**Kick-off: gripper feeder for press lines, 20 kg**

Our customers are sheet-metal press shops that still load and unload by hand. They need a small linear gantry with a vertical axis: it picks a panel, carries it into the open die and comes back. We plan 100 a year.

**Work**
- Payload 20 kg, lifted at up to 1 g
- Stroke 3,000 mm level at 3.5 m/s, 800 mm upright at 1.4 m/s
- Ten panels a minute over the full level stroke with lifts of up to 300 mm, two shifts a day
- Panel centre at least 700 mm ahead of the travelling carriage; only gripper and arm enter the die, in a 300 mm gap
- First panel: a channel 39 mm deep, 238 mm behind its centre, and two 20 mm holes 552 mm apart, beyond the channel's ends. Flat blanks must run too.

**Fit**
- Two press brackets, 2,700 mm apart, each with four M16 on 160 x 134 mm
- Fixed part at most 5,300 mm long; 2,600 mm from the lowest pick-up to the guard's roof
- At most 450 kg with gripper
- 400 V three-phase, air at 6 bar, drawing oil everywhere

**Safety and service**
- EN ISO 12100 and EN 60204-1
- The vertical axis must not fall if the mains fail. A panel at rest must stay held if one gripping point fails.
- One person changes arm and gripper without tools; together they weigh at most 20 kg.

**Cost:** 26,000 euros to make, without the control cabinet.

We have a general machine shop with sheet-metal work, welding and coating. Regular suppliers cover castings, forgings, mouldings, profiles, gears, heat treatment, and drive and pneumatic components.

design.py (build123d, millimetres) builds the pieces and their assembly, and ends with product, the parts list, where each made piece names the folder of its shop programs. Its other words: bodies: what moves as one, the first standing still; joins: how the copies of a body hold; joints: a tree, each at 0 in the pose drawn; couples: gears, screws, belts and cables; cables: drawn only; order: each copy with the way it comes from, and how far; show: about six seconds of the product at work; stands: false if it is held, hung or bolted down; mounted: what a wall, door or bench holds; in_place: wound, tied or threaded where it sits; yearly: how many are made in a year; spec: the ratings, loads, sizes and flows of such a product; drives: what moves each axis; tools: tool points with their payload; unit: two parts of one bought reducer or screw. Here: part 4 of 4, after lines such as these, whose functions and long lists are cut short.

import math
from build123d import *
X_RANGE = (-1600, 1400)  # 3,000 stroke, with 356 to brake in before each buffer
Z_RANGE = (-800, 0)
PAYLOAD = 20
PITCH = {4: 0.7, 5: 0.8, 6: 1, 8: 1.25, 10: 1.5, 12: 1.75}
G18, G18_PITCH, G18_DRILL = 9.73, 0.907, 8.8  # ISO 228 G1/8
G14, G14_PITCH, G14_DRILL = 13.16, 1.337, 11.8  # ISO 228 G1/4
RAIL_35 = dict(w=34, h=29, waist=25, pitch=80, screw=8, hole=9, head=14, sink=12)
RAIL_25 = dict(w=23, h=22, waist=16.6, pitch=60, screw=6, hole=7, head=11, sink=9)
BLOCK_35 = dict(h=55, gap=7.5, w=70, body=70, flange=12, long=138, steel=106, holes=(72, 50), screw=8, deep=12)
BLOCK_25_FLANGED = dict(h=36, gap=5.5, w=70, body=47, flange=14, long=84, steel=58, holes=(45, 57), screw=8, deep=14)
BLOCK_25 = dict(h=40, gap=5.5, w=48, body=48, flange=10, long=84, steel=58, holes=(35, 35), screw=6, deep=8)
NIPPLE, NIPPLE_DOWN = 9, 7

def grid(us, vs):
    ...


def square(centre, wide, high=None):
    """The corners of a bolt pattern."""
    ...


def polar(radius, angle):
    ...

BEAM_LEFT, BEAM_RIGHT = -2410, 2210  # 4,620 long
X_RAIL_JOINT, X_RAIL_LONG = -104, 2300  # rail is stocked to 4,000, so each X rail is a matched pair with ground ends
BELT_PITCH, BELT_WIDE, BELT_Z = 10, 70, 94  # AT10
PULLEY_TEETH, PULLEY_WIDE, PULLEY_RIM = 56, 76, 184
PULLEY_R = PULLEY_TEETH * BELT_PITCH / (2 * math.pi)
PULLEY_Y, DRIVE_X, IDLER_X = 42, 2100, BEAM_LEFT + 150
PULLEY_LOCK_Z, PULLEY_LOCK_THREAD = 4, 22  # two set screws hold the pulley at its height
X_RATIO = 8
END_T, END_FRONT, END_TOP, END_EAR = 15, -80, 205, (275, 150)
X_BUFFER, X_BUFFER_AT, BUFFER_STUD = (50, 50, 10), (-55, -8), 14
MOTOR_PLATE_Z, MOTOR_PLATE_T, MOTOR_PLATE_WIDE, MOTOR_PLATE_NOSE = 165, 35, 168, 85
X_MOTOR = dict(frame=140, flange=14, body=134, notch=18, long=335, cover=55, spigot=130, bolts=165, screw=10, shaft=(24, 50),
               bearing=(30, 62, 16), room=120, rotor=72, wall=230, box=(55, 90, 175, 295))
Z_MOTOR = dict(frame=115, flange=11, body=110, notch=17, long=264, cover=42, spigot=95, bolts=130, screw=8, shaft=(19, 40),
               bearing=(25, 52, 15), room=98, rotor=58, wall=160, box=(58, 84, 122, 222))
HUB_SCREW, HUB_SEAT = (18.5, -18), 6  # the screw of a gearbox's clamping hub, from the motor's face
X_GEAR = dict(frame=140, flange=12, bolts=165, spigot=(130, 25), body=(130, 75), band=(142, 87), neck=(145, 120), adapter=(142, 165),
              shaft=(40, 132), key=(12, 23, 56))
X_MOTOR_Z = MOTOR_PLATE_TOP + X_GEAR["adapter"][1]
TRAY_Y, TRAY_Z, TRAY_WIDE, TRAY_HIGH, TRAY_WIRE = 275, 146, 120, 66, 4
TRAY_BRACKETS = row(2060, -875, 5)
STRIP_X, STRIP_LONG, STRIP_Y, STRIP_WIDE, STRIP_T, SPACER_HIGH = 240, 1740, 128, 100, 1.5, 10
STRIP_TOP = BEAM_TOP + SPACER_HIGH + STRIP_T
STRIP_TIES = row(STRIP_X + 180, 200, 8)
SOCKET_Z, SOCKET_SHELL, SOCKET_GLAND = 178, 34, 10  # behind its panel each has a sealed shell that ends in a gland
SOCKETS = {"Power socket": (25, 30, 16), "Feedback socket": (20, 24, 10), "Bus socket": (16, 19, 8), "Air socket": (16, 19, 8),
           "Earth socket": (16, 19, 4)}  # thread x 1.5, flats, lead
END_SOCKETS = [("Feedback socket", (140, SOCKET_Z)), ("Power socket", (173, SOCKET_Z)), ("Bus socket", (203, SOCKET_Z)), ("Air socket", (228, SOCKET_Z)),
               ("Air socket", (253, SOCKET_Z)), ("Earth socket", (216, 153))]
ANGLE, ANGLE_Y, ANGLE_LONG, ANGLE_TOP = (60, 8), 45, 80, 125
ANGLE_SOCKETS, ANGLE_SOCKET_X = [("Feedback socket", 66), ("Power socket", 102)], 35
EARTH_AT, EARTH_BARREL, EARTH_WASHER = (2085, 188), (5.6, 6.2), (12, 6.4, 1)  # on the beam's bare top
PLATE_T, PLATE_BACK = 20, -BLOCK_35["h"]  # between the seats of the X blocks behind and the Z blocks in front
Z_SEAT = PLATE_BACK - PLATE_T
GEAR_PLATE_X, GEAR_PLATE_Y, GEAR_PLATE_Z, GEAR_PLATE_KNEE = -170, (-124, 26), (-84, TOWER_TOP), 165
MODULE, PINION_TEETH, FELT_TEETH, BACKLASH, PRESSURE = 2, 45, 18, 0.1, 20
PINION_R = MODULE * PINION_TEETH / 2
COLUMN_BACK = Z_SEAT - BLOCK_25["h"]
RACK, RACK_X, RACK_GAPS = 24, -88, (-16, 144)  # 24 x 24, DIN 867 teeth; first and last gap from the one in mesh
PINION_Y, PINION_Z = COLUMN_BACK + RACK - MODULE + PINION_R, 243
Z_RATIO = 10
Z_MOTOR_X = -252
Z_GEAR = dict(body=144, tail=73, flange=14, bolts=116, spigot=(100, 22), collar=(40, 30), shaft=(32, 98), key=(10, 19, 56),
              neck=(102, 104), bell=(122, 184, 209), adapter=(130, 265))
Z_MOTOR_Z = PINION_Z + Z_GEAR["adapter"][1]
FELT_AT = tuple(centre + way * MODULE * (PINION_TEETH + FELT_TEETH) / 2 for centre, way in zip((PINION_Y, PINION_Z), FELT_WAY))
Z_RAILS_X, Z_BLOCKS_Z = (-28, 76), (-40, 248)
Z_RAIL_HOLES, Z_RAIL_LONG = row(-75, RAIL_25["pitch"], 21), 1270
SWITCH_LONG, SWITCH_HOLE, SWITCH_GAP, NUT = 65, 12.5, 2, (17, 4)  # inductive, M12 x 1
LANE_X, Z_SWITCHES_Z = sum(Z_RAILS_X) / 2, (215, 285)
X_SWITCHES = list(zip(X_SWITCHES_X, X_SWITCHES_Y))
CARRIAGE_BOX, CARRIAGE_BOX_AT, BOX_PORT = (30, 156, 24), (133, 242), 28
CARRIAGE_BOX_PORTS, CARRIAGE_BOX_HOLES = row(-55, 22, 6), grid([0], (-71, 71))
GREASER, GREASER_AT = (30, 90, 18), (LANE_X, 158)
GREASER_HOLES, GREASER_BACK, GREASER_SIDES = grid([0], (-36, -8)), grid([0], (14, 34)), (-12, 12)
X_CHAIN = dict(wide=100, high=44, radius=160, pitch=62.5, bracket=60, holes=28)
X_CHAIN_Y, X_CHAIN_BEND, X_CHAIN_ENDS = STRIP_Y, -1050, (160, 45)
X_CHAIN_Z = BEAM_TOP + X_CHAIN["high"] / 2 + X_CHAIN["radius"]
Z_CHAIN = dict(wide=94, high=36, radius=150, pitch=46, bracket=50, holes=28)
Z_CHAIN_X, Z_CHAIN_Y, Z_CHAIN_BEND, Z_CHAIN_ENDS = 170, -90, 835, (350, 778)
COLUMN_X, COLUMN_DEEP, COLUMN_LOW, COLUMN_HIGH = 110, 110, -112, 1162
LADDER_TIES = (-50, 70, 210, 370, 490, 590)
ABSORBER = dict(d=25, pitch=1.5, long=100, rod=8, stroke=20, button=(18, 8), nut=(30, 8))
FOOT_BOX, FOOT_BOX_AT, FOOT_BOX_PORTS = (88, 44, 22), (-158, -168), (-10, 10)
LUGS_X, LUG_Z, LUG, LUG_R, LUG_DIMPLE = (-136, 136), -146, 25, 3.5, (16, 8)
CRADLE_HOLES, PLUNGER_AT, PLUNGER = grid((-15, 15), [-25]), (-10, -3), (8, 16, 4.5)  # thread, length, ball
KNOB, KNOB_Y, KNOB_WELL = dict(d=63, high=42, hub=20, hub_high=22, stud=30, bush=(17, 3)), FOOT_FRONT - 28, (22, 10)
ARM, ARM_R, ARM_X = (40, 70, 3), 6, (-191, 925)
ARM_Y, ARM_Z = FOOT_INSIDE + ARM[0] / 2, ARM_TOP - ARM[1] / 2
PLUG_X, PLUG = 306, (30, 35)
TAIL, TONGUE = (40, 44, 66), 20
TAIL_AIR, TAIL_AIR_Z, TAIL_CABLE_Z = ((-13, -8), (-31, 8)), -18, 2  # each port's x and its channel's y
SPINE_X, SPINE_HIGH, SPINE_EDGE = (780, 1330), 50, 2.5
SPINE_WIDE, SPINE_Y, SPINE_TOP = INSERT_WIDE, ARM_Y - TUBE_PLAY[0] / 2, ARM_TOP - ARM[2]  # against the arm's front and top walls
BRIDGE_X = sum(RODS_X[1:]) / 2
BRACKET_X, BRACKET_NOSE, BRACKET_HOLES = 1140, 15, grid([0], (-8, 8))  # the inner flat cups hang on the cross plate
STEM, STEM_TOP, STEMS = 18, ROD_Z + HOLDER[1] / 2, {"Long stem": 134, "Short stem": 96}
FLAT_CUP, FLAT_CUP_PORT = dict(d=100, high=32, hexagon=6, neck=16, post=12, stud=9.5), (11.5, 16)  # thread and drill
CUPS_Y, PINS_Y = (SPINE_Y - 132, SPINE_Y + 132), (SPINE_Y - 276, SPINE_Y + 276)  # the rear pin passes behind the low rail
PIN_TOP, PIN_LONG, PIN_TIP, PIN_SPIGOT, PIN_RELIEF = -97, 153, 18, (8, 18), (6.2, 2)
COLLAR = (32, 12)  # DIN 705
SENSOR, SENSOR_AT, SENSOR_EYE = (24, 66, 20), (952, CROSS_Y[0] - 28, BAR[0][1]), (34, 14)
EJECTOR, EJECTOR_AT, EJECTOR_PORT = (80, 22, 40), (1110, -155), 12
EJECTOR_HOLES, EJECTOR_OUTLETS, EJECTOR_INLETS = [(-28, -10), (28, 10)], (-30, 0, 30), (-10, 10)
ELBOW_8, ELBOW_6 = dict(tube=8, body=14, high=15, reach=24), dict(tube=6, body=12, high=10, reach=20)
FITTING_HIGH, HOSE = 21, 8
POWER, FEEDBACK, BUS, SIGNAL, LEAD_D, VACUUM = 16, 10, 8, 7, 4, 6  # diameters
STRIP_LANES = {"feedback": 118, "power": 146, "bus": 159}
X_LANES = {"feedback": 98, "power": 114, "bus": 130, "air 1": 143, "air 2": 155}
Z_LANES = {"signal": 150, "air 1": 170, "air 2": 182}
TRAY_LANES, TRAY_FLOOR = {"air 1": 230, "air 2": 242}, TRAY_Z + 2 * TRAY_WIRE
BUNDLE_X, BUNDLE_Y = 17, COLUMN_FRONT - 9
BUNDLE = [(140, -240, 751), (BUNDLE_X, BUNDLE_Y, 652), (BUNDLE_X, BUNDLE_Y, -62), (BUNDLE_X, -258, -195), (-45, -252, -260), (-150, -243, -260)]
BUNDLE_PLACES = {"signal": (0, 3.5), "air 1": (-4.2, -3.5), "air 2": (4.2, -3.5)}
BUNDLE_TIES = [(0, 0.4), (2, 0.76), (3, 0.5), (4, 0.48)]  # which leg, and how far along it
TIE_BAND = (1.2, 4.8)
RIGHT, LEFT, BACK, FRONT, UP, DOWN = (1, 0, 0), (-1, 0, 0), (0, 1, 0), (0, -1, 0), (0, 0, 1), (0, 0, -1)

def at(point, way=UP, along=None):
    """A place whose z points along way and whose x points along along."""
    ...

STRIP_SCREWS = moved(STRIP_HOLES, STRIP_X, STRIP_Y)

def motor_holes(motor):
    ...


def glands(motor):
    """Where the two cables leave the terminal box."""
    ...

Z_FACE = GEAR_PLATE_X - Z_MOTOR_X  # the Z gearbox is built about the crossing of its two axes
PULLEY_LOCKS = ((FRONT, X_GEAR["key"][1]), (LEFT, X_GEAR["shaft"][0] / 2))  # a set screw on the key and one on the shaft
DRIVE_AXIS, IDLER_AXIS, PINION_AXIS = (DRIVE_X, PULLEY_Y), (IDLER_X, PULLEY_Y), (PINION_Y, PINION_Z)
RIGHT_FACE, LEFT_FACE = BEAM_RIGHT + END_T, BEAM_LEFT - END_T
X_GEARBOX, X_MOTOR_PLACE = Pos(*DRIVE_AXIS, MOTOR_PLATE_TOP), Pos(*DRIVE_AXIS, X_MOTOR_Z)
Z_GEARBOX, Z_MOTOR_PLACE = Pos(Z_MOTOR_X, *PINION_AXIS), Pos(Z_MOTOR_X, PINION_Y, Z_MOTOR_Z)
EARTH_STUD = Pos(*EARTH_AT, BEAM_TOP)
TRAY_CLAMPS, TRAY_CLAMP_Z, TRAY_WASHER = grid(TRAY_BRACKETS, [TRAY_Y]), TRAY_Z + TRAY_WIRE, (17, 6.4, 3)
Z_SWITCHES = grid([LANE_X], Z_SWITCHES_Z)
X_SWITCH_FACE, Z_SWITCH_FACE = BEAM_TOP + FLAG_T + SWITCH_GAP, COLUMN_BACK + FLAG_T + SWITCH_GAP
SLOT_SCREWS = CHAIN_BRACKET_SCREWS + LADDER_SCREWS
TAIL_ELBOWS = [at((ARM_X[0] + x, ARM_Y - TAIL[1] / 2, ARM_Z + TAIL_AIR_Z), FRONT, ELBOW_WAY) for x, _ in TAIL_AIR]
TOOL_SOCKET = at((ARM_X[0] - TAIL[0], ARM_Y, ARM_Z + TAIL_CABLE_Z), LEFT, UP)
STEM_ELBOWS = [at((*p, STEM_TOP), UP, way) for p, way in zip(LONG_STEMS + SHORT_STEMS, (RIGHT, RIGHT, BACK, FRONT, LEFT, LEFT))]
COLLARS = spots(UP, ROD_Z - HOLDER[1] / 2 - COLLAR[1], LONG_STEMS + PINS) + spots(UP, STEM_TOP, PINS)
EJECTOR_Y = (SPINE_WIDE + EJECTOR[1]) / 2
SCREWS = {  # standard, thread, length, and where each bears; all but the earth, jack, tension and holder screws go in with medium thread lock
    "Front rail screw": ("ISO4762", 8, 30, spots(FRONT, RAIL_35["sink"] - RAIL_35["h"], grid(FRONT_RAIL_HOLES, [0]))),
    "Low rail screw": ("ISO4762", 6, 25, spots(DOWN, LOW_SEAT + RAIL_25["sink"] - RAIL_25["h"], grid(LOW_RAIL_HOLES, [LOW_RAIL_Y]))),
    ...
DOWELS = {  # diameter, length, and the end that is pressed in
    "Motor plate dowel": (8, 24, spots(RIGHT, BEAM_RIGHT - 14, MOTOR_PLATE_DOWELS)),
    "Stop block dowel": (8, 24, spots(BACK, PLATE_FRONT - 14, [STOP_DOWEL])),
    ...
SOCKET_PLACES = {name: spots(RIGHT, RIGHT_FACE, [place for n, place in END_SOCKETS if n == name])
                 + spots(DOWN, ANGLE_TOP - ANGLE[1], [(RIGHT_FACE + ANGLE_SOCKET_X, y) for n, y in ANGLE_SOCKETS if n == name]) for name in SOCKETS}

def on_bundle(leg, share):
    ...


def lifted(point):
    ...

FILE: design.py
def run(body, corners, radius):
    """A line's way through corners, which are rounded to radius or to their own fourth number."""
    points = [Vector(*tuple(c)[:3]) for c in corners]
    ways = [(b - a).normalized() for a, b in zip(points, points[1:])]
    through = [(points[0], ways[0])]
    for corner, point, before, after in zip(corners[1:], points[1:], ways, ways[1:]):
        cut = (*corner, radius)[3] * math.tan(math.radians(before.get_angle(after)) / 2)
        through += [(point - before * cut, before), (point + after * cut, after)] if cut > 0.01 else [(point, after)]
    return [[body, lifted(point), list(way)] for point, way in (*through, (points[-1], ways[-1]))]


def beside(corners, across, back):
    """The corners of one line of a bundle."""
    points = [Vector(c) for c in corners]
    sides = [(b - a).cross(Vector(BACK)).normalized() for a, b in zip(points, points[1:])]
    return [p + (a + b) / (1 + a.dot(b)) * across + Vector(0, back, 0) for p, a, b in zip(points, sides[:1] + sides, sides + sides[-1:])]


def spot(place, point):
    return tuple((place * Pos(point)).position)


def through_tie(place):
    """Where the bundle enters and leaves a tie."""
    return [spot(place, (0, 0, side * TIE_BAND[1])) for side in (-1, 1)]


def bend(body, centre, radius, first, out):
    """Half a circle that starts on the side first and bulges toward out."""
    first, out = Vector(first), Vector(out)
    return [[body, lifted(Vector(centre) + (first * c + out * s) * radius), list(out * c - first * s)] for c, s in (polar(1, 45 * k) for k in range(5))]


X_LOW, X_HIGH = X_CHAIN_Z - X_CHAIN["radius"], X_CHAIN_Z + X_CHAIN["radius"]
Z_BACK, Z_FRONT = Z_CHAIN_Y + Z_CHAIN["radius"], Z_CHAIN_Y - Z_CHAIN["radius"]
BOX_Y = PLATE_BACK + CARRIAGE_BOX[2] + BOX_PORT
BOX_PORTS = [(CARRIAGE_BOX_AT[0], BOX_Y, CARRIAGE_BOX_AT[1] - v) for v in CARRIAGE_BOX_PORTS]
FOOT_PORTS = [(FOOT_BOX_AT[0] - FOOT_BOX[0] / 2 - 12, FOOT_BOX_AT[1] + v, COLUMN_LOW + FOOT_BOX[2] / 2) for v in FOOT_BOX_PORTS]
UNDER_SPINE = SPINE_TOP - SPINE_HIGH - HOSE
GLAND_X = BEAM_RIGHT - SOCKET_SHELL
INLET_X = EJECTOR_AT[0] - EJECTOR[0] / 2 - EJECTOR_PORT


def x_chain_run(lane, d, before, after):
    """From its socket along the beam and through the X chain."""
    y = X_LANES[lane]
    return (run("beam", [*before, (X_CHAIN_ENDS[0], y, X_LOW)], 5 * d) + bend("carriage", (X_CHAIN_BEND, y, X_CHAIN_Z), X_CHAIN["radius"], DOWN, LEFT)
            + run("carriage", [(X_CHAIN_ENDS[1], y, X_HIGH), *after], 3.2 * d))


def on_strip(lane, d, socket):
    y, z, start = STRIP_LANES[lane], STRIP_TOP + d / 2, END_SOCKETS[socket][1]
    tied = [(x, y, z) for x in (STRIP_TIES[-1] + 70, *reversed(STRIP_TIES), STRIP_X + 105)]
    return [(GLAND_X, *start), (DRIVE_X - MOTOR_PLATE_NOSE, *start), *tied, (STRIP_X - 5, X_LANES[lane], X_LOW)]


def z_chain_run(lane, after):
    """Through the Z chain, down the column and under the foot."""
    x = Z_LANES[lane]
    on_ladder = [p for z in reversed(LADDER_TIES) for p in through_tie(at((BUNDLE_X, BUNDLE_Y, z), DOWN))]
    tied = beside([BUNDLE[0], *through_tie(on_bundle(*BUNDLE_TIES[0])), BUNDLE[1], *on_ladder, *BUNDLE[2:]], *BUNDLE_PLACES[lane])[1:]
    return (bend("column", (x, Z_CHAIN_Y, Z_CHAIN_BEND), Z_CHAIN["radius"], BACK, UP)
            + run("column", [(x, Z_FRONT, Z_CHAIN_ENDS[1] + 30), (x, Z_FRONT, Z_CHAIN_ENDS[1] - 7 + (x - Z_CHAIN_X) / 4, 35), *tied, *after], 75))


def x_motor_lead(k):
    (x, y, z), socket_y = spot(X_MOTOR_PLACE, glands(X_MOTOR)[k]), ANGLE_SOCKETS[k][1]
    socket = (RIGHT_FACE + ANGLE_SOCKET_X, socket_y)
    return run("beam", [(*socket, ANGLE_TOP - ANGLE[1] + END_T + SOCKET_SHELL), (*socket, END_TOP + 20), (x, y, X_MOTOR_Z + 20), (x, y, z)], 80)


def z_motor_lead(lane, d, socket, gland, level, turn):
    (x, y, z), lane_y = spot(Z_MOTOR_PLACE, glands(Z_MOTOR)[gland]), X_LANES[lane]
    return x_chain_run(lane, d, on_strip(lane, d, socket), [(150, lane_y, X_HIGH), (150, lane_y, level), (turn + 20, lane_y, level), (turn, y, level), (x, y, 465, 80), (x, y, z)])


def air_line(k):
    lane, step = f"air {k + 1}", 12 * k
    y, z, start = TRAY_LANES[lane], TRAY_FLOOR + HOSE / 2, END_SOCKETS[3 + k][1]
    tip, lead_in = (spot(TAIL_ELBOWS[k], (ELBOW_8["reach"] + u, 0, ELBOW_8["high"])) for u in (0, 32))
    before = [(GLAND_X, *start), (GLAND_X - 25, *start), (DRIVE_X - 30, y, z), (345 - step, y, z), (255 - step, 185 + step, X_LOW - 4),
              (215 - step, X_LANES[lane], X_LOW)]
    after = [(200 + step, X_LANES[lane], X_HIGH), (200 + step, X_LANES[lane], 318 - step), (Z_LANES[lane], Z_BACK, 318 - step), (Z_LANES[lane], Z_BACK, Z_CHAIN_ENDS[0])]
    return x_chain_run(lane, HOSE, before, after) + z_chain_run(lane, [(*lead_in, 30), tip])


def earth_lead():
    (x, y, z), start = spot(EARTH_STUD, (18, 0, EARTH_BARREL[0] / 2)), END_SOCKETS[-1][1]
    return run("beam", [(GLAND_X, *start), (GLAND_X - 18, *start), (x + 20, y, z), (x, y, z)], 3 * LEAD_D)


def to_port(k, y):
    x, _, z = BOX_PORTS[k]
    return [(x, y, z), BOX_PORTS[k]]


def arm_hose(side):
    y, z, out = ARM_Y + side * TAIL_AIR[1][1], ARM_Z + TAIL_AIR_Z, SPINE_Y + side * EJECTOR_Y
    near, inlet = ARM_Y + side * 6.5, EJECTOR_AT[1] + EJECTOR_INLETS[0]
    return run("column", [(ARM_X[0] + TONGUE + FITTING_HIGH, y, z), (400, y, z), (480, near, UNDER_SPINE), (955, near, UNDER_SPINE), (995, out, UNDER_SPINE), (1035, out, inlet),
                          (INLET_X, out, inlet)], 30)


def arm_lead(side, after):
    y, z, under = ARM_Y + side * 4.2, ARM_Z + TAIL_CABLE_Z - 2.5, ARM_Y + side * 13.5
    past_lugs = [(ARM_X[0] + TONGUE + 3, y, z), (LUGS_X[0] - LUG / 2 - 4, y, z - 4), (500, y, z - 4)]
    return run("column", [(ARM_X[0] - TAIL[0] + 10, y, z), *past_lugs, (600, under, z - 5), (700, under, UNDER_SPINE), (ARM_X[1] + 10, under, UNDER_SPINE), *after], 15)


def ejector_lead(side):
    y, z = SPINE_Y + side * EJECTOR_Y, EJECTOR_AT[1] + EJECTOR_INLETS[1]
    return arm_lead(side, [(965, y + side * 10, UNDER_SPINE + 6), (1010, y, z), (INLET_X, y, z)])


def vacuum_hose(k):
    """Each ejector feeds the bellows cup and the inner flat cup of its side, and the outer flat cup of the other: either circuit alone holds the panel's middle."""
    outlet, side = k // 2, (-1, 1)[k % 2]
    crosses = outlet == 2
    x, y = EJECTOR_AT[0] + EJECTOR_OUTLETS[outlet], SPINE_Y + (-side if crosses else side) * EJECTOR_Y
    tip, lead_in = (spot(STEM_ELBOWS[k], (ELBOW_6["reach"] + u, 0, ELBOW_6["high"])) for u in (0, 40))
    over = 1.5 * VACUUM * (crosses and side < 0)
    return run("column", [(x, y, EJECTOR_AT[1] + EJECTOR[2] / 2 + EJECTOR_PORT), (x, y, tip[2] + over), (*lead_in, 45), tip], 22)


def grease_line(x, z):
    side, level = math.copysign(1, x - LANE_X), math.copysign(1, z - GREASER_AT[1])
    y, start = Z_SEAT - GREASER[2] / 2, GREASER_AT[1] + level * GREASER_SIDES[1]
    return run("carriage", [(LANE_X + side * (GREASER[0] / 2 + 6), y, start), (x, y, start), (x, Z_SEAT - NIPPLE_DOWN, z - level * (BLOCK_25["long"] / 2 + NIPPLE))], 16)


def line(d, finish, through):
    return {"d": d, "finish": finish, "through": through}


# ================================================================ product
def made(folder, material, finish, **more):
    return {"folder": folder, "material": material, "finish": finish, **more}


def bought(name, material, finish, grams, *threads, **more):
    return {"bought": name, "material": material, "finish": finish, "grams": grams, **({"threads": list(threads)} if threads else {}), **more}


def thread(male, d, start, end, pitch=None):
    return {"male": male, "d": d, "pitch": pitch or PITCH[d], "from": list(start), "to": list(end)}


def stud(d, start, end, pitch=None):
    return thread(True, d, (0, 0, start), (0, 0, end), pitch)


def holes(d, points, start, end, pitch=None):
    return [thread(False, d, (*p, start), (*p, end), pitch) for p in points]


def guide_block(name, size, grams):
    return bought(name, "steel", DARK_STEEL, grams, *holes(size["screw"], square((0, 0), *size["holes"]), size["h"], size["h"] - size["deep"]))


def hub_thread(gearbox):
    return thread(False, 6, *[(HUB_SCREW[0], y, gearbox["adapter"][1] + HUB_SCREW[1]) for y in (-1, -17)])


COUNTS = {
    **{name: len(entry[-1]) for name, entry in (SCREWS | DOWELS).items()}, **{name: len(places) for name, places in SOCKET_PLACES.items()},
    **dict.fromkeys(("Front rail", "Low rail", "Face strip", "X buffer", "X buffer stud", "Motor post", "Idler washer", "X gearbox bearing", "X motor bearing", "X flag", "Front block", "Low block",
                     "Striker", "Belt pad", "Belt clamp", "Shock absorber", "Shock absorber rod", "Z gearbox bearing", "Z motor bearing", "X switch", "Z switch", "Z rail",
                     "Z flag", "Shock absorber nut", "Cradle", "Cradle plunger", "Star knob", "Star knob stud", "Lug", "Lug plate", "Air elbow", "Air fitting", "Long rod", "Bridge",
                     "Cup bracket", "Long stem", "Cup fitting", "Suction cup", "Locating pin", "Pin tip", "Ejector", "Bearing outer ring", "Low block shim"), 2),
    **dict.fromkeys(("Z block", "X switch nut", "Z switch nut", "Holder", "Short stem", "Flat cup fitting", "Flat cup"), 4),
    **dict.fromkeys(("Slot nut", "Column spacer"), len(SLOT_SCREWS)), "Vacuum elbow": len(STEM_ELBOWS),
    "Tray bracket": len(TRAY_BRACKETS), "Tray washer": len(TRAY_CLAMPS), "Strip spacer": len(STRIP_SCREWS), "Beam tie": len(STRIP_TIES),
    "Column tie": len(LADDER_TIES), "Loop tie": len(BUNDLE_TIES), "Collar": len(COLLARS)}


def copies(*names):
    """A name with a number or an @ stands for itself, one without for all its copies."""
    return [copy for name in names for copy in ([name] if name[-1].isdigit() or name[0] == "@" else [f"{name}-{k + 1}" for k in range(COUNTS.get(name, 1))])]


def put(way, travel, *names):
    return {"put": copies(*names), "from": list(way), "travel": travel}


def group(name, first, *steps):
    return {"group": name, "steps": [{"put": copies(*first)}, *steps]}


def driven(*names):
    """The steps that put these screws or dowels in, one for each direction."""
    steps = []
    for name in names:
        *_, long, places = (SCREWS | DOWELS)[name]
        ways = [tuple(round(v) for v in place.z_axis.direction) for place in places]
        steps += [put(way, long + 25, *[copy for copy, own in zip(copies(name), ways) if own == way]) for way in dict.fromkeys(ways)]
    return steps


def pairs(join, first, second):
    """Joins each copy of first to its own copy of second, or to the only one."""
    first, second = copies(*first), copies(*second)
    return [[a, second[k % len(second)], join] for k, a in enumerate(first)]


AL, AL_SHEET, AL_PROFILE, STEEL, STAINLESS = "aluminium 6061-T6", "aluminium 5052-H32", "aluminium 6063-T6", "mild steel S235", "stainless steel 304"
YELLOW, BRIGHT, ZINC, DARK_STEEL, MOTOR_GREY, BLACK = "#d9bd3a paint", "aluminium", "zinc steel", "blackened steel", "#3c3d39 paint", "#1d1d1c paint"
ORANGE, GREEN, BLUE, WHITE, BLACK_PLASTIC = "#e0923c plastic", "#5f8a3a plastic", "#27507e plastic", "#ece8dc plastic", "#1c1c1c plastic"
DARK_SCREWS = ("Hose strip screw", "Striker screw")
X_MOTOR_NAME = "synchronous servo motor, 140 frame, 400 V, 12 N m, 30 N m peak, 3000 rpm, with absolute encoder and 24 V spring brake 20 N m"
Z_MOTOR_NAME = "synchronous servo motor, 115 frame, 400 V, 8 N m, 20 N m peak, 3000 rpm, with absolute encoder and 24 V spring brake 13 N m"
X_GEARBOX_NAME = f"planetary gearbox, size 140, {X_RATIO}:1, with taper roller bearings for 9 kN and 950 N m on its shaft"
Z_GEARBOX_NAME = f"right-angle hypoid gearbox, size 140, {Z_RATIO}:1"
BUFFER_NAME = f"polyurethane stop buffer {X_BUFFER[0]} x {X_BUFFER[1]}, stud M{X_BUFFER[2]}"
ABSORBER_NAME = f"hydraulic shock absorber M{ABSORBER['d']} x {ABSORBER['pitch']}, stroke {ABSORBER['stroke']}, 150 J, self-compensating, with positive stop"
BEARING_NAME, FELT_NAME = "deep groove ball bearing 6206-2RS C3", f"felt lubricating pinion, module {MODULE}, {FELT_TEETH} teeth, on its axle"
X_CHAIN_NAME, Z_CHAIN_NAME = (f"energy chain {c['wide']} x {c['high']}, bend radius {c['radius']}, with end links and strain relief" for c in (X_CHAIN, Z_CHAIN))
KNOB_NAME, SENSOR_NAME = "star knob DIN 6336, 63, stud M12 x 30", "photoelectric part sensor 24 V, with background suppression, 20 to 150 mm"
CUP_NAME = "bellows suction cup 30 mm, 2.5 folds, nitrile, G1/8 male, 24 N, with a flow valve that shuts if it leaks"  # both cups at 0.6 bar
FLAT_CUP_NAME = "vacuum suction cup 100 mm, flat, oil-grip type, nitrile, G1/4 male, 265 N"
EJECTOR_NAME = "compact vacuum ejector 24 V 3 W, to 0.85 bar below ambient, with suction and blow-off valves, non-return valve and vacuum switch"
X_GEARBOX_PARTS = ("X gearbox case", "X gearbox adapter", "X gearbox bearing")
Z_GEARBOX_PARTS = ("Z gearbox case", "Z gearbox adapter", "Z gearbox bearing")
X_MOTOR_PARTS = ("X motor case", "X motor stator", "X motor bearing", "X brake", "X encoder")
Z_MOTOR_PARTS = ("Z motor case", "Z motor stator", "Z motor bearing", "Z brake", "Z encoder")
TOOL_POINT = lifted(((BRACKET_X + BRIDGE_X) / 2, SPINE_Y, STEM_TOP - STEMS["Short stem"] - FLAT_CUP["high"]))  # the centre of the four flat cups

product = {
    "name": "Gripper feeder, 20 kg: linear gantry with vertical axis",
    "yearly": 100,
    "pieces": {
        "Beam": made("beam", AL_PROFILE, BRIGHT),
        "Face strip": made("face_strip", AL_SHEET, BRIGHT),
        "Drive end plate": made("drive_end_plate", AL, BRIGHT),
        "Idler end plate": made("idler_end_plate", AL, BRIGHT),
        "Motor plate": made("motor_plate", AL, BRIGHT),
        "Fork": made("fork", AL, BRIGHT),
        "Idler": made("idler", AL, BRIGHT),
        "Idler axle": made("idler_axle", "steel C45", "blackened steel"),
        "Idler sleeve": made("idler_sleeve", "free-cutting steel 11SMnPb30", "blackened steel"),
        "Idler washer": made("idler_washer", "free-cutting steel 11SMnPb30", "blackened steel"),
        "Mount base": made("mount_base", STEEL, "grey paint"),
        "Mount tube": made("mount_tube", STEEL, "grey paint"),
        "Mount flange": made("mount_flange", STEEL, "grey paint"),
        "Tray bracket": made("tray_bracket", STEEL, ZINC),
        "Cable strip": made("cable_strip", "galvanised steel DX51D", ZINC),
        "Socket angle": made("socket_angle", AL_PROFILE, BRIGHT),
        "X flag": made("x_flag", STEEL, ZINC),
        "Z flag": made("z_flag", STEEL, ZINC),
        "Carriage plate": made("carriage_plate", AL, YELLOW),
        "Shelf": made("shelf", AL, YELLOW),
        "Striker": made("striker", STEEL, "blackened steel"),
        "Belt pad": made("belt_pad", AL, BRIGHT),
        "Belt clamp": made("belt_clamp", AL_PROFILE, BRIGHT),
        "Gear plate": made("gear_plate", AL, YELLOW),
        "Top plate": made("top_plate", AL, YELLOW),
        "Stop block": made("stop_block", AL, YELLOW),
        "Pinion": made("pinion", "case-hardening steel 16MnCr5", "steel"),
        "Pinion washer": made("pinion_washer", "steel C45", "blackened steel"),
        "X chain post": made("x_chain_post", STEEL, ZINC),
        "Z chain post": made("z_chain_post", STEEL, ZINC),
        "Switch bracket": made("switch_bracket", STEEL, ZINC),
        "Column": made("column", AL_PROFILE, BRIGHT),
        "Cap": made("cap", AL, YELLOW),
        "Z striker": made("z_striker", "steel C45", "blackened steel"),
        "Type plate": made("type_plate", AL_SHEET, "white paint"),
        "Chain bracket": made("chain_bracket", STAINLESS, "stainless steel"),
        "Hose strip": made("hose_strip", STAINLESS, "stainless steel"),
        "Foot": made("foot", STEEL, YELLOW),
        "Cradle": made("cradle", STEEL, YELLOW),
        "Arm": made("arm", STAINLESS, "stainless steel"),
        "Lug plate": made("lug_plate", STAINLESS, "stainless steel"),
        "Lug": made("lug", "steel C45", ZINC),
        "Coupling block": made("coupling_block", AL, BRIGHT),
        "Spine": made("spine", AL, BRIGHT),
        "Head": made("head", AL, BRIGHT),
        "Rod cap": made("rod_cap", AL, BRIGHT),
        "Long rod": made("long_rod", AL, BRIGHT),
        "Short rod": made("short_rod", AL, BRIGHT),
        "Holder": made("holder", AL, BRIGHT),
        "Bridge": made("bridge", AL, BRIGHT),
        "Cup bracket": made("cup_bracket", AL, BRIGHT),
        "Long stem": made("long_stem", AL, BRIGHT),
        "Short stem": made("short_stem", AL, BRIGHT),
        "Locating pin": made("locating_pin", AL, BRIGHT, threads=holes(PIN_SPIGOT[0], [(0, 0)], -PIN_LONG, PIN_SPIGOT[1] + 3 - PIN_LONG)),
        "Pin tip": made("pin_tip", "acetal (POM)", BLACK_PLASTIC, threads=[stud(*PIN_SPIGOT, PIN_RELIEF[1])]),
        "Cross plate": made("cross_plate", AL, BRIGHT),
        "Front bar": made("front_bar", AL, BRIGHT),
        "Low block shim": made("low_block_shim", STAINLESS, "stainless steel"),

        "Front rail": bought(f"profile rail, size 35, {X_RAIL_LONG} long, one end ground for a butt joint", "steel", DARK_STEEL, 14450),
        "Low rail": bought(f"profile rail, size 25, {X_RAIL_LONG} long, one end ground for a butt joint", "steel", DARK_STEEL, 7350),
        "Z rail": bought(f"profile rail, size 25, {Z_RAIL_LONG} long", "steel", DARK_STEEL, 4060),
        "Front block": guide_block("ball guide block, size 35, long, with wipers", BLOCK_35, 1920),
        "Low block": guide_block("ball guide block, size 25, flanged, with wipers", BLOCK_25_FLANGED, 590),
        "Z block": guide_block("ball guide block, size 25, with wipers", BLOCK_25, 510),
        "X buffer": bought(BUFFER_NAME, "rubber", "#c39a2a plastic", 60),
        "X buffer stud": bought(BUFFER_NAME, "steel", ZINC, 30, stud(X_BUFFER[2], 0, -BUFFER_STUD)),
        "Shock absorber": bought(ABSORBER_NAME, "steel", DARK_STEEL, 260, stud(ABSORBER["d"], 0, -ABSORBER["long"], ABSORBER["pitch"])),
        "Shock absorber rod": bought(ABSORBER_NAME, "steel", "steel", 30),
        "Shock absorber nut": bought(f"lock nut M{ABSORBER['d']} x {ABSORBER['pitch']}", "steel", DARK_STEEL, 18,
                                     *holes(ABSORBER["d"], [(0, 0)], 0, ABSORBER["nut"][1], ABSORBER["pitch"])),
        "Bearing outer ring": bought(BEARING_NAME, "steel", "steel", 120),
        "Bearing inner ring": bought(BEARING_NAME, "steel", "steel", 80),
        "Pulley": bought(f"timing pulley AT10, {PULLEY_TEETH} teeth, flanged, bored and keyed", "aluminium", BRIGHT, 3900,
                         *[thread(False, 8, *[(way[0] * r, way[1] * r, PULLEY_LOCK_Z) for r in (seat + PULLEY_LOCK_THREAD, seat)]) for way, seat in PULLEY_LOCKS]),

        # The belt is an open length with an end in each clamp; it is drawn as one closed loop
        "Belt": bought(f"timing belt AT10, {BELT_WIDE} wide, polyurethane with steel cords, open length", "TPU", "#ddd6c4 plastic", 3750, flexible=True),
        "Rack": bought(f"rack, module {MODULE}, {RACK} x {RACK}, hardened and ground", "steel", "steel", 4100),
        "Felt wheel axle": bought(FELT_NAME, "steel", ZINC, 110, stud(8, 0, -14)),
        "Felt wheel": bought(FELT_NAME, "felt", "#8d8677 plastic", 10),
        "X gearbox case": bought(X_GEARBOX_NAME, "steel", BLACK, 6400),
        "X gearbox adapter": bought(X_GEARBOX_NAME, "aluminium", BRIGHT, 3000, *holes(10, motor_holes(X_MOTOR), X_GEAR["adapter"][1], X_GEAR["adapter"][1] - 20)),
        "X gearbox bearing": bought(X_GEARBOX_NAME, "steel", "steel", 550),
        "X gearbox output": bought(X_GEARBOX_NAME, "steel", "steel", 4000),
        "X gearbox input": bought(X_GEARBOX_NAME, "steel", "steel", 1000, hub_thread(X_GEAR)),
        "X motor case": bought(X_MOTOR_NAME, "aluminium", MOTOR_GREY, 3400),
        "X motor stator": bought(X_MOTOR_NAME, "steel", "copper", 6200),
        "X motor rotor": bought(X_MOTOR_NAME, "steel", "steel", 3800),
        "X motor bearing": bought(X_MOTOR_NAME, "steel", "steel", 200),
        "X brake": bought(X_MOTOR_NAME, "steel", ZINC, 1500),
        "X encoder": bought(X_MOTOR_NAME, "aluminium", BLACK_PLASTIC, 200),
        "Z gearbox case": bought(Z_GEARBOX_NAME, "aluminium", BLACK, 4400),
        "Z gearbox adapter": bought(Z_GEARBOX_NAME, "aluminium", BRIGHT, 1500, *holes(8, motor_holes(Z_MOTOR), Z_GEAR["adapter"][1], Z_GEAR["adapter"][1] - 20)),
        "Z gearbox bearing": bought(Z_GEARBOX_NAME, "steel", "steel", 420),
        "Z gearbox output": bought(Z_GEARBOX_NAME, "steel", "steel", 3100, thread(False, 10, *[(Z_FACE + Z_GEAR["shaft"][1] - u, 0, 0) for u in (0, 24)])),
        "Z gearbox input": bought(Z_GEARBOX_NAME, "steel", "steel", 1200, hub_thread(Z_GEAR)),
        "Z motor case": bought(Z_MOTOR_NAME, "aluminium", MOTOR_GREY, 2300),
        "Z motor stator": bought(Z_MOTOR_NAME, "steel", "copper", 3600),
        "Z motor rotor": bought(Z_MOTOR_NAME, "steel", "steel", 2100),
        "Z motor bearing": bought(Z_MOTOR_NAME, "steel", "steel", 130),
        "Z brake": bought(Z_MOTOR_NAME, "steel", ZINC, 950),
        "Z encoder": bought(Z_MOTOR_NAME, "aluminium", BLACK_PLASTIC, 200),
        "X chain fixed part": bought(X_CHAIN_NAME, "PA6-GF30", BLACK_PLASTIC, 1600),
        "X chain moving part": bought(X_CHAIN_NAME, "PA6-GF30", BLACK_PLASTIC, 2000),
        "Z chain fixed part": bought(Z_CHAIN_NAME, "PA6-GF30", BLACK_PLASTIC, 530),
        "Z chain moving part": bought(Z_CHAIN_NAME, "PA6-GF30", BLACK_PLASTIC, 480),
        "Wire tray": bought(f"wire mesh cable tray {TRAY_WIDE} x {TRAY_HIGH}", "steel", ZINC, 3700),
        "Power socket": bought("M23 power socket, 8 poles, 630 V 28 A, keyed, IP67, with back shell and cable gland", "brass", "nickel", 140, stud(SOCKETS["Power socket"][0], 0, -END_T, 1.5)),
        "Feedback socket": bought("M17 signal socket, 12 poles, keyed, IP67, with back shell and cable gland", "brass", "nickel", 80, stud(SOCKETS["Feedback socket"][0], 0, -END_T, 1.5)),
        "Bus socket": bought("M12 fieldbus and 24 V socket, 4 A, keyed, IP67, with back shell and cable gland", "brass", "nickel", 45, stud(SOCKETS["Bus socket"][0], 0, -END_T, 1.5)),
        "Air socket": bought("bulkhead air coupling for 8 mm hose", "brass", "nickel", 30, stud(SOCKETS["Air socket"][0], 0, -END_T, 1.5)),
        "Earth socket": bought("protective earth socket, 1 pole, 6 mm2, IP67, with cable gland", "brass", "nickel", 45, stud(SOCKETS["Earth socket"][0], 0, -END_T, 1.5)),
        "Tool socket": bought("M12 socket, 12 poles, 24 V 1.5 A, keyed, with angled plug", "brass", "nickel", 35, stud(SOCKETS["Bus socket"][0], 0, -10, 1.5)),
        **dict.fromkeys(("X switch", "Z switch"), bought("inductive limit switch M12 x 1, flush, range 4 mm, 24 V, normally closed", "brass", "nickel", 30, stud(12, 0, SWITCH_LONG - 8, 1))),
        **dict.fromkeys(("X switch nut", "Z switch nut"), bought("lock nut M12 x 1", "brass", "nickel", 4, *holes(12, [(0, 0)], 0, NUT[1], 1))),
        "Carriage box": bought("fieldbus box with IO-Link master, 24 V 4 A, short-circuit proof, six M12 ports", "PA6", BLACK_PLASTIC, 260),
        "Foot box": bought("IO-Link hub for eight signals, 24 V 2 A, M12 ports", "PA6", "#a9a8a2 plastic", 130),
        "Grease distributor": bought("progressive grease distributor, five outlets, with nipple", "steel", ZINC, 350),
        "Star knob": bought(KNOB_NAME, "bakelite", BLACK_PLASTIC, 55),
        "Star knob stud": bought(KNOB_NAME, "steel", ZINC, 50, stud(12, 0, -KNOB["stud"])),
        "Cradle plunger": bought(f"ball plunger M{PLUNGER[0]} x {PLUNGER[1]}, 30 N", "steel", DARK_STEEL, 4, stud(PLUNGER[0], 0, PLUNGER[1])),
        "Hole plug": bought(f"hole plug {PLUG[0]}", "LDPE", BLACK_PLASTIC, 3),
        "Air elbow": bought("push-in elbow G1/8, 8 mm", "PBT-GF30", BLUE, 14, stud(G18, 0, -6, G18_PITCH)),
        "Vacuum elbow": bought("push-in elbow G1/8, 6 mm", "brass", "nickel", 12, stud(G18, 0, -6, G18_PITCH)),
        "Air fitting": bought("push-in fitting G1/8, 8 mm", "brass", "nickel", 12, stud(G18, 0, -6, G18_PITCH)),
        "Cup fitting": bought(CUP_NAME, "aluminium", BRIGHT, 5, stud(G18, 0, 7.5, G18_PITCH)),
        "Suction cup": bought(CUP_NAME, "rubber NBR", "#5b5a48 plastic", 7),
        "Flat cup fitting": bought(FLAT_CUP_NAME, "brass", "nickel", 26, stud(G14, 0, FLAT_CUP["stud"], G14_PITCH)),
        "Flat cup": bought(FLAT_CUP_NAME, "rubber NBR", "#5b5a48 plastic", 53),
        "Collar": bought(f"shaft collar DIN 705 {STEM} x {COLLAR[0]} x {COLLAR[1]}", "steel", ZINC, 50,
                         thread(False, 6, *[(-d / 2, 0, COLLAR[1] / 2) for d in (COLLAR[0], STEM)])),
        "Ejector": bought(EJECTOR_NAME, "PBT-GF30", "#4a4a48 plastic", 190),
        "Blank sensor": bought(SENSOR_NAME, "zinc", "nickel", 110),
        "Blank sensor face": bought(SENSOR_NAME, "PBT-GF30", "#e0622c plastic", 15),
        "Beam tie": bought("cable tie 4.8 x 200", "PA6", WHITE, 1, flexible=True),
        **dict.fromkeys(("Column tie", "Loop tie"), bought("cable tie 4.8 x 120", "PA6", WHITE, 1, flexible=True)),
        "Motor post": bought("spacer sleeve 8.4 x 16 x 15", "steel", ZINC, 17),
        "Strip spacer": bought("spacer sleeve 5.3 x 10 x 10", "aluminium", BRIGHT, 2),
        "Column spacer": bought("spacer sleeve 6.4 x 16 x 10", "aluminium", BRIGHT, 5),
        "Earth terminal": bought("crimp ring terminal M6, bare, 4-6 mm2", "copper", "tin", 2),
        "Earth washer": bought("serrated lock washer M6", "spring steel", ZINC, 0.6),
        "Tray washer": bought("thick washer DIN 7349 6.4 x 17 x 3", "steel", ZINC, 5),
        "Slot nut": bought("T-slot nut, slot 8, M6", "steel", ZINC, 11, *holes(6, [(0, 0)], 1.2, -6.4)),
        "Jack nut": {"bought": "ISO4032 M10"},
        **{name: {"bought": f"{kind} M{size}x{long}", "finish": DARK_STEEL if kind == "ISO4026" or name in DARK_SCREWS else ZINC} for name, (kind, size, long, _) in SCREWS.items()},
        **{name: {"bought": f"ISO2338 {size}x{long}"} for name, (size, long, _) in DOWELS.items()},
    },
    "bodies": {
        "beam": ["Beam-1"],
        "carriage": copies("Front block", "Low block", "Carriage plate", "Shelf", "Low block shim", "Striker", "Belt pad", "Belt clamp", "Gear plate", "Top plate", "Z block", *Z_GEARBOX_PARTS, *Z_MOTOR_PARTS,
                           "Felt wheel axle", "X chain post", "Z chain post", "Switch bracket", "X switch", "X switch nut", "Z switch", "Z switch nut", "Carriage box",
                           "Stop block", "Shock absorber", "Shock absorber rod", "Shock absorber nut", "Stop block screw", "Stop block dowel", "Mesh screw", "Belt pad screw",
                           "Grease distributor", "X chain moving part", "Z chain fixed part", "Front block screw", "Low block screw", "Shelf screw", "Belt clamp screw",
                           "Gear plate screw", "Z block screw", "Top plate screw", "Z gearbox screw", "Z motor screw", "Post screw", "Switch bracket screw",
                           "Carriage box screw", "Greaser screw", "X chain driver screw", "Z chain anchor screw", "Striker screw", "Gear plate dowel", "Shelf dowel"),
        "column": copies("Column", "Z rail", "Rack", "Z flag", "Cap", "Z striker", "Type plate", "Slot nut", "Column spacer", "Chain bracket", "Hose strip",
                         "Column tie", "Loop tie", "Foot", "Foot box", "Cradle", "Cradle plunger", "Star knob", "Star knob stud", "Z chain moving part",
                         "Arm", "Lug plate", "Lug", "Hole plug", "Coupling block", "Air elbow", "Air fitting", "Tool socket", "Spine", "Head", "Rod cap", "Long rod", "Short rod", "Holder",
                         "Bridge", "Cup bracket", "Long stem", "Short stem", "Cup fitting", "Suction cup", "Vacuum elbow", "Locating pin", "Pin tip", "Collar", "Cross plate", "Front bar",
                         "Flat cup fitting", "Flat cup", "Ejector", "Blank sensor", "Blank sensor face", "Z rail screw", "Rack screw", "Z flag screw", "Cap screw", "Foot screw",
                         "Chain bracket screw", "Hose strip screw", "Z chain driver screw", "Foot box screw", "Cradle screw", "Z striker screw", "Lug screw", "Tail screw", "Spine screw",
                         "Head screw", "Rod cap screw", "Cross plate screw", "Front bar screw", "Ejector screw", "Sensor screw", "Rod set screw", "Stem set screw",
                         "Cup bracket screw", "Holder screw", "Spine set screw", "Bar set screw", "Collar set screw", "Rack dowel"),
        "x pulley": copies("Pulley", "Pulley set screw", "X gearbox output"),
        "x rotor": copies("X motor rotor", "X gearbox input", "X hub screw"),
        "idler": copies("Idler", "Bearing outer ring"),
        "pinion": copies("Pinion", "Pinion washer", "Pinion screw", "Z gearbox output"),
        "z rotor": copies("Z motor rotor", "Z gearbox input", "Z hub screw"),
        "felt wheel": copies("Felt wheel"),
    },
    "joins": [
        *pairs("press", ["Motor plate dowel"], ["Motor plate"]), *pairs("press", ["Stop block dowel"], ["Stop block"]),
        *pairs("press", ["Gear plate dowel"], ["Gear plate"]), *pairs("press", ["Shelf dowel"], ["Carriage plate"]), *pairs("press", ["Rack dowel"], ["Column"]),
        *pairs("press", ["Bearing outer ring"], ["Idler"]), ["Hole plug-1", "Arm-1", "snap"], *pairs("clamp", ["Holder"], ["Long rod-1"]),
        ["X gearbox input-1", "X motor rotor-1", "clamp"], ["Z gearbox input-1", "Z motor rotor-1", "clamp"],
        *[[f"Mount tube-{k}", f"Mount {plate}-{k}", "weld"] for k in (1, 2) for plate in ("base", "flange")],
        *pairs("weld", ["Lug plate"], ["Arm-1"]),
        ["Type plate-1", "Column-1", "glue"],
    ],
    # The ranges are the controller's. X trips its switch 7 past them and meets a buffer at 356: from full speed the drive's peak force takes 890 of the
    # 950 J on the way, or brake and shorted motor 830 J if the mains fail, and the buffer the rest. Z trips at 3 and meets a shock absorber at 40 below, 4 above.
    "joints": [
        {"name": "x", "type": "slide", "on": "beam", "moves": "carriage", "at": lifted((0, -RAIL_35["h"] / 2, 0)), "axis": RIGHT, "range": X_RANGE},
        {"name": "z", "type": "slide", "on": "carriage", "moves": "column", "at": lifted((LANE_X, COLUMN_BACK + RAIL_25["h"] / 2, sum(Z_BLOCKS_Z) / 2)), "axis": UP, "range": Z_RANGE},
        {"name": "x pulley", "type": "hinge", "on": "beam", "moves": "x pulley", "at": lifted((*DRIVE_AXIS, BELT_Z)), "axis": UP},
        {"name": "x rotor", "type": "hinge", "on": "beam", "moves": "x rotor", "at": lifted((*DRIVE_AXIS, X_MOTOR_Z)), "axis": UP},
        {"name": "idler", "type": "hinge", "on": "beam", "moves": "idler", "at": lifted((*IDLER_AXIS, BELT_Z)), "axis": UP},
        {"name": "pinion", "type": "hinge", "on": "carriage", "moves": "pinion", "at": lifted((GEAR_PLATE_X, *PINION_AXIS)), "axis": RIGHT},
        {"name": "z rotor", "type": "hinge", "on": "carriage", "moves": "z rotor", "at": lifted((Z_MOTOR_X, PINION_Y, Z_MOTOR_Z)), "axis": UP},
        {"name": "felt wheel", "type": "hinge", "on": "carriage", "moves": "felt wheel", "at": lifted((RACK_X + RACK / 2, *FELT_AT)), "axis": RIGHT},
    ],
    "couples": [
        *[{"follows": "x pulley", "drive": "x", "ratio": math.degrees(1 / PULLEY_R), "between": ["Pulley-1", clamp], "belt": "Belt-1"} for clamp in copies("Belt clamp")],
        {"follows": "idler", "drive": "x pulley", "between": ["Idler-1", "Pulley-1"], "belt": "Belt-1"},
        {"follows": "x rotor", "drive": "x pulley", "ratio": X_RATIO, "between": ["X gearbox input-1", "X gearbox output-1"], "unit": True},
        {"follows": "pinion", "drive": "z", "ratio": -math.degrees(1 / PINION_R), "between": ["Pinion-1", "Rack-1"]},
        {"follows": "z rotor", "drive": "pinion", "ratio": Z_RATIO, "between": ["Z gearbox input-1", "Z gearbox output-1"], "unit": True},
        {"follows": "felt wheel", "drive": "pinion", "ratio": -PINION_TEETH / FELT_TEETH, "between": ["Felt wheel-1", "Pinion-1"]},
    ],
    "drives": [
        {"joint": "x", "by": ["X motor stator-1", "X motor rotor-1"], "rated": 1030, "peak": 2580, "speed": 3500, "brake": True},  # 12 and 30 N m through 8:1 at 96 %
        {"joint": "z", "by": ["Z motor stator-1", "Z motor rotor-1"], "rated": 1600, "peak": 4000, "speed": 1400, "brake": True},  # 8 and 20 N m through 10:1 at 90 %
    ],
    "tools": [{"on": "Spine-1", "at": TOOL_POINT, "payload_kg": PAYLOAD}],
    # The cabinet stands apart; its cables end at the sockets on the drive end.
    # 400 V three-phase, fused 25 A, through main switch and line contactor: X drive (9 A, 23 A peak) and Z drive (6 A, 15 A peak).
    # 24 V, 10 A, from the cabinet's supply: X brake 1 A and Z brake 0.8 A, each fused 2 A; carriage box, fused 4 A. Air: 6 bar, two circuits.
    # X motor and brake: X drive and its brake output, power socket on the angle, 4 x 2.5 + 2 x 1 mm2. X encoder: X drive, feedback socket on the angle.
    # Z motor and brake: Z drive and its brake output, orange cable, 4 x 2.5 + 2 x 1 mm2. Z encoder: Z drive, green cable.
    # Each power cable's fourth core earths its motor; the beam has an earth screw, with a green and yellow lead to a socket of its own.
    # Four limit switches: inputs of the carriage box, which the yellow fieldbus and 24 V cable reaches.
    # Suction and blow-off valves, vacuum switches and blank sensor: tool socket, foot box, and by IO-Link through the black cable to the carriage box.
    # The robot works inside the press line's guard. Stop button and guard door act on the cabinet's safety relay: both drives brake,
    # then their torque is cut and both brakes drop. If the mains fail, the brakes drop at once and the X drive also shorts its motor.
    # A cable with several cores is drawn as one line
    "cables": [
        line(LEAD_D, "green yellow plastic", earth_lead()),
        line(FEEDBACK, BLACK_PLASTIC, x_motor_lead(0)),
        line(POWER, BLACK_PLASTIC, x_motor_lead(1)),
        line(FEEDBACK, GREEN, z_motor_lead("feedback", FEEDBACK, 0, 1, 371, -98)),
        line(POWER, ORANGE, z_motor_lead("power", POWER, 1, 0, 386, -88)),
        line(BUS, "#d8c040 plastic", x_chain_run("bus", BUS, on_strip("bus", BUS, 2), [(BOX_PORTS[0][0], X_LANES["bus"], X_HIGH), *to_port(0, X_LANES["bus"])])),
        *[line(HOSE, BLUE, air_line(k)) for k in range(2)],
        line(SIGNAL, BLACK_PLASTIC, run("carriage", [*to_port(1, 22)[::-1], (Z_LANES["signal"], Z_BACK, BOX_PORTS[1][2]), (Z_LANES["signal"], Z_BACK, Z_CHAIN_ENDS[0])], 25)
             + z_chain_run("signal", [(-255, -225, -195), (-272, *FOOT_PORTS[1][1:], 32), FOOT_PORTS[1]])),
        line(5, "#b9a583 plastic", run("column", [FOOT_PORTS[0], (-236, *FOOT_PORTS[0][1:]), spot(TOOL_SOCKET, (48, 0, 14)), spot(TOOL_SOCKET, (24, 0, 14))], 16)),
        *[line(LEAD_D, BLACK_PLASTIC, run("carriage", [(x, Z_SWITCH_FACE + SWITCH_LONG, z), (x, 22, z), *to_port(3 - k, 22)], 16)) for k, (x, z) in enumerate(Z_SWITCHES)],
        *[line(LEAD_D, BLACK_PLASTIC, run("carriage", [(x, y, X_SWITCH_FACE + SWITCH_LONG), (x, y, 258 - 13 * k), (BOX_PORTS[0][0], 66 - 16 * k, 258 - 13 * k), *to_port(5 - k, 66 - 16 * k)], 15))
          for k, (x, y) in enumerate(X_SWITCHES)],
        *[line(HOSE, BLUE, arm_hose(side)) for side in (-1, 1)],
        *[line(LEAD_D, BLACK_PLASTIC, ejector_lead(side)) for side in (-1, 1)],
        line(LEAD_D, "#6d6d6a plastic", arm_lead(0, [(1010, ARM_Y, UNDER_SPINE), (1025, ARM_Y - 28, -226), (1000, ARM_Y - 120, -220), (SENSOR_AT[0], PINS_Y[0], SENSOR_AT[2] - SENSOR[2] / 2),
                                                     (SENSOR_AT[0], SENSOR_AT[1] + SENSOR[1] / 2, SENSOR_AT[2] - SENSOR[2] / 2)])),
        *[line(VACUUM, BLACK_PLASTIC, vacuum_hose(k)) for k in range(len(STEM_ELBOWS))],
        *[line(LEAD_D, WHITE, grease_line(x, z)) for x, z in grid(Z_RAILS_X, Z_BLOCKS_Z)],
        line(LEAD_D, WHITE, run("carriage", [(LANE_X, PLATE_BACK + 10, 192), (LANE_X, -15, 192), (-20, FELT_AT[0], 200), (-20, FELT_AT[0], 314),
                                             (GEAR_PLATE_X + PLATE_T + 20, FELT_AT[0], 314), (GEAR_PLATE_X + PLATE_T + 20, FELT_AT[0], FELT_AT[1] + 18)], 16)),
    ],
    "order": [
        {"put": ["Beam-1"]},
        *[put(way, 80, rail) for way, name in ((FRONT, "Front rail"), (DOWN, "Low rail")) for rail in copies(name)],
        *driven("Front rail screw", "Low rail screw"),  # the shoulder lines each pair up; it is butted and tightened from the joint outward
        put(LEFT, 2900, "Front block", "Low block"),

        group("idler", ["Idler"], put(DOWN, 60, "Bearing outer ring-1", "Bearing inner ring-1"), put(UP, 90, "Idler sleeve"), put(UP, 60, "Bearing outer ring-2", "Bearing inner ring-2"),
              put(DOWN, 20, "Idler washer-1"), put(UP, 20, "Idler washer-2")),
        group("tensioner", ["Fork"], put(RIGHT, 200, "@idler"), put(UP, 140, "Idler axle"), *driven("Axle set screw")),
        put(LEFT, 300, "@tensioner"), put(LEFT, 60, "Idler end plate"), *driven("Idler end screw", "Tension screw"),
        group("jack", ["Jack screw"], put(RIGHT, 60, "Jack nut")), put(LEFT, 70, "@jack"),

        group("motor plate", ["Motor plate"], *driven("Motor plate dowel")),
        group("drive end", ["Drive end plate"], put(LEFT, 60, "@motor plate"), *driven("Motor plate screw")),
        put(UP, 30, "Motor post"), put(RIGHT, 300, "@drive end"), *driven("Motor post screw", "Drive end screw"),
        group("pulley", ["Pulley"], *[put(way, 90, screw) for (way, _), screw in zip(PULLEY_LOCKS, copies("Pulley set screw"))]), put(FRONT, 200, "@pulley"),
        put(UP, 200, *X_GEARBOX_PARTS, "X gearbox output", "X gearbox input"),  # each set screw is then turned to the channel's mouth and tightened
        *[{"put": pair, "path": [[0, 0, 40], [way, 0, 0]]} for pair, way in ((copies("X gearbox screw")[:2], -120), (copies("X gearbox screw")[2:], 120))],
        put(UP, 100, *X_MOTOR_PARTS, "X motor rotor"), *driven("X motor screw"), put(BACK, 120, "X hub screw"),
        {"put": ["Belt-1"], "in_place": "threaded"},  # laid in while the channel is open
        *[{"put": [strip], "path": [[0, -6, 0], [way, 0, 0], [0, 0, 160]]} for strip, way in zip(copies("Face strip"), (280, -280))], *driven("Face strip screw"),
        put(UP, 150, "Belt clamp"), put(FRONT, 40, "Belt pad"), *driven("Belt pad screw"),
        put(LEFT, 60, "X buffer-1", "X buffer stud-1"), put(RIGHT, 60, "X buffer-2", "X buffer stud-2"),
        put(UP, 40, "X flag"), *driven("X flag screw"),

        group("gear plate", ["Gear plate"], *driven("Gear plate dowel"), put(RIGHT, 140, "Felt wheel axle", "Felt wheel")),
        group("stop block", ["Stop block"], *driven("Stop block dowel")),
        group("carriage", ["Carriage plate"], *driven("Shelf dowel"), put(FRONT, 160, "@gear plate"), put(FRONT, 60, "@stop block"), *driven("Gear plate screw", "Stop block screw"),
              put(UP, 40, "Top plate"), *driven("Top plate screw"), put(FRONT, 60, "Grease distributor"), *driven("Greaser screw"),
              put(BACK, 90, "Z switch"), put(BACK, 50, "Z switch nut-1", "Z switch nut-2"), put(FRONT, 50, "Z switch nut-3", "Z switch nut-4"),
              put(BACK, 60, "Carriage box"), *driven("Carriage box screw")),
        # The Z blocks are tightened on their rails, the left pair first, against the side of the recess.
        group("column", ["Column"], put(BACK, 50, "Z rail"), *driven("Z rail screw"), put(LEFT, 60, "Rack"), *driven("Rack screw", "Rack dowel"),
              put(BACK, 40, "Z flag"), *driven("Z flag screw"), put(UP, 1300, "Slot nut"), put(FRONT, 30, "Column spacer"),
              put(FRONT, 30, "Hose strip"), put(FRONT, 30, "Chain bracket"), *driven("Hose strip screw", "Chain bracket screw"), put(FRONT, 20, "Type plate"),
              put(UP, 40, "Cap"), *driven("Cap screw"), put(RIGHT, 40, "Z striker"), *driven("Z striker screw"),
              put(DOWN, 450, "Z block"), put(BACK, 160, "@carriage"), *driven("Z block screw"), put(BACK, 60, "Switch bracket"), *driven("Switch bracket screw")),
        put(FRONT, 200, "@column"),  # lifted by the cap's eye bolt; the service pin holds the column until the Z drive and its brake are in
        *driven("Front block screw", "Belt clamp screw"), put(LEFT, 40, "Striker-1"), put(RIGHT, 40, "Striker-2"), *driven("Striker screw"),
        # The shelf is first tried on bare, and each low block's gap is read with feeler gauges.
        group("shelf", ["Shelf"], put(UP, 20, "Low block shim")), put(DOWN, 60, "@shelf"), *driven("Shelf screw", "Low block screw"),
        *[put(UP, 150, f"Shock absorber-{k}", f"Shock absorber rod-{k}") for k in (1, 2)], put(UP, 80, "Shock absorber nut-1"), put(DOWN, 50, "Shock absorber nut-2"),
        group("z drive", [*Z_GEARBOX_PARTS, "Z gearbox output", "Z gearbox input"], put(RIGHT, 100, "Pinion"), put(RIGHT, 30, "Pinion washer"), *driven("Pinion screw")),
        put(LEFT, 200, "@z drive"), *driven("Mesh screw", "Z gearbox screw"),
        put(UP, 100, *Z_MOTOR_PARTS, "Z motor rotor"), *driven("Z motor screw"), put(BACK, 120, "Z hub screw"),
        group("foot", ["Foot"], put(FRONT, 40, "Cradle"), *driven("Cradle screw"), put(LEFT, 30, "Cradle plunger"), put(UP, 40, "Foot box"), *driven("Foot box screw")),
        put(DOWN, 80, "@foot"), *driven("Foot screw"),

        group("coupling", ["Coupling block"], put(RIGHT, 30, "Air fitting"), put(FRONT, 30, "Air elbow"), put(LEFT, 30, "Tool socket")),
        group("cross plate", ["Cross plate"], put(LEFT, 30, "Cup bracket"), *driven("Cup bracket screw")),
        group("arm", ["Arm"], put(FRONT, 30, "Lug plate"), put(FRONT, 70, "Lug"), *driven("Lug screw"), put(LEFT, 70, "@coupling"), *driven("Tail screw"), put(FRONT, 20, "Hole plug"),
              put(RIGHT, 180, "Spine"), *driven("Spine screw"), put(FRONT, 40, "Ejector-1"), put(BACK, 40, "Ejector-2"), *driven("Ejector screw"),
              put(UP, 40, "Long rod", "Short rod"), put(UP, 40, "Head", "Rod cap"), *driven("Head screw", "Rod cap screw", "Spine set screw"),
              put(FRONT, 260, "Holder-1", "Holder-3", "Bridge-1"), put(BACK, 260, "Holder-2", "Holder-4", "Bridge-2"), *driven("Holder screw", "Rod set screw"),
              put(UP, 90, "@cross plate"), *driven("Cross plate screw"), put(FRONT, 50, "Front bar"), *driven("Front bar screw", "Bar set screw"),
              put(DOWN, 40, "Blank sensor", "Blank sensor face"), *driven("Sensor screw"),
              put(DOWN, 70, "Long stem", "Short stem", "Locating pin"), *driven("Stem set screw"),
              put(DOWN, 130, "Collar-1", "Collar-2", "Collar-3", "Collar-4"), put(UP, 30, "Collar-5", "Collar-6"), *driven("Collar set screw"),
              put(DOWN, 30, "Cup fitting", "Suction cup", "Pin tip"), *[put(DOWN, 30, *cup) for cup in zip(copies("Flat cup fitting"), copies("Flat cup"))],
              put(UP, 30, "Vacuum elbow")),
        put(BACK, 70, "@arm"), put(DOWN, 60, "Star knob", "Star knob stud"),

        *[step for k in (1, 2) for step in (group(f"mount {k}", [f"Mount base-{k}"], put(BACK, 30, f"Mount tube-{k}"), put(BACK, 30, f"Mount flange-{k}")), put(BACK, 60, f"@mount {k}"))],
        *driven("Mount screw"),
        put(UP, 30, "Strip spacer"), put(UP, 60, "Cable strip"), *driven("Cable strip screw"),
        put(UP, 20, "Earth terminal"), put(UP, 20, "Earth washer"), *driven("Earth screw"),
        put(RIGHT, 40, "Socket angle"), *driven("Angle screw"),
        put(RIGHT, 70, "Power socket-1", "Feedback socket-1", "Bus socket", "Air socket", "Earth socket"), put(DOWN, 70, "Power socket-2", "Feedback socket-2"),
        put(UP, 60, "X switch"), put(UP, 50, "X switch nut-1", "X switch nut-2"), {"put": ["X switch nut-3", "X switch nut-4"], "path": [[0, 0, -29], [0, 200, 0]]},
        put(UP, 40, "X chain post", "Z chain post"), *driven("Post screw"),
        put(BACK, 300, "X chain fixed part", "X chain moving part"), *driven("X chain anchor screw", "X chain driver screw"),
        put(UP, 200, "Z chain fixed part", "Z chain moving part"), *driven("Z chain anchor screw"),
        {"put": copies("Z chain driver screw"), "path": [[0, 60, 0], [150, 0, 0]]},
        put(BACK, 40, "Tray bracket"), *driven("Tray bracket screw"), put(UP, 100, "Wire tray"), put(UP, 30, "Tray washer"), *driven("Tray screw"),
        {"put": copies("Beam tie", "Column tie", "Loop tie"), "in_place": "tied"},
    ],
    "show": [
        {"move": {"z": -400}, "seconds": 0.9}, {"move": {"z": -60}, "seconds": 0.8}, {"move": {"x": 1000}, "seconds": 1.3},
        {"move": {"z": -300}, "seconds": 0.7}, {"move": {"z": 0}, "seconds": 0.8}, {"move": {"x": 0}, "seconds": 1.3},
    ],
    "stands": False,
    "mounted": ["Mount flange-1", "Mount flange-2"],
    "spec": {
        "grams": 321000,
        "volts": 400,
        "flows": [
            *[{"of": "air", "bar": 6, "bore": 4.5, "in": lifted(spot(elbow, (ELBOW_8["reach"] - 2, 0, ELBOW_8["high"]))),
               "out": lifted((ARM_X[0] + TONGUE + FITTING_HIGH - 2, ARM_Y + y, ARM_Z + TAIL_AIR_Z))} for elbow, (_, y) in zip(TAIL_ELBOWS, TAIL_AIR)],
            *[{"of": "air", "bar": 1, "bore": 3, "in": lifted(spot(elbow, (0, 0, -STEMS[stem] - 9))), "out": lifted(spot(elbow, (ELBOW_6["reach"] - 2, 0, ELBOW_6["high"])))}
              for elbow, stem in zip(STEM_ELBOWS[::2], STEMS)],
        ],
        "loads": [{"on": "Spine-1", "newtons": 2 * 9.81 * PAYLOAD, "way": DOWN, "at": TOOL_POINT}],  # the payload, lifted at 1 g
    },
}
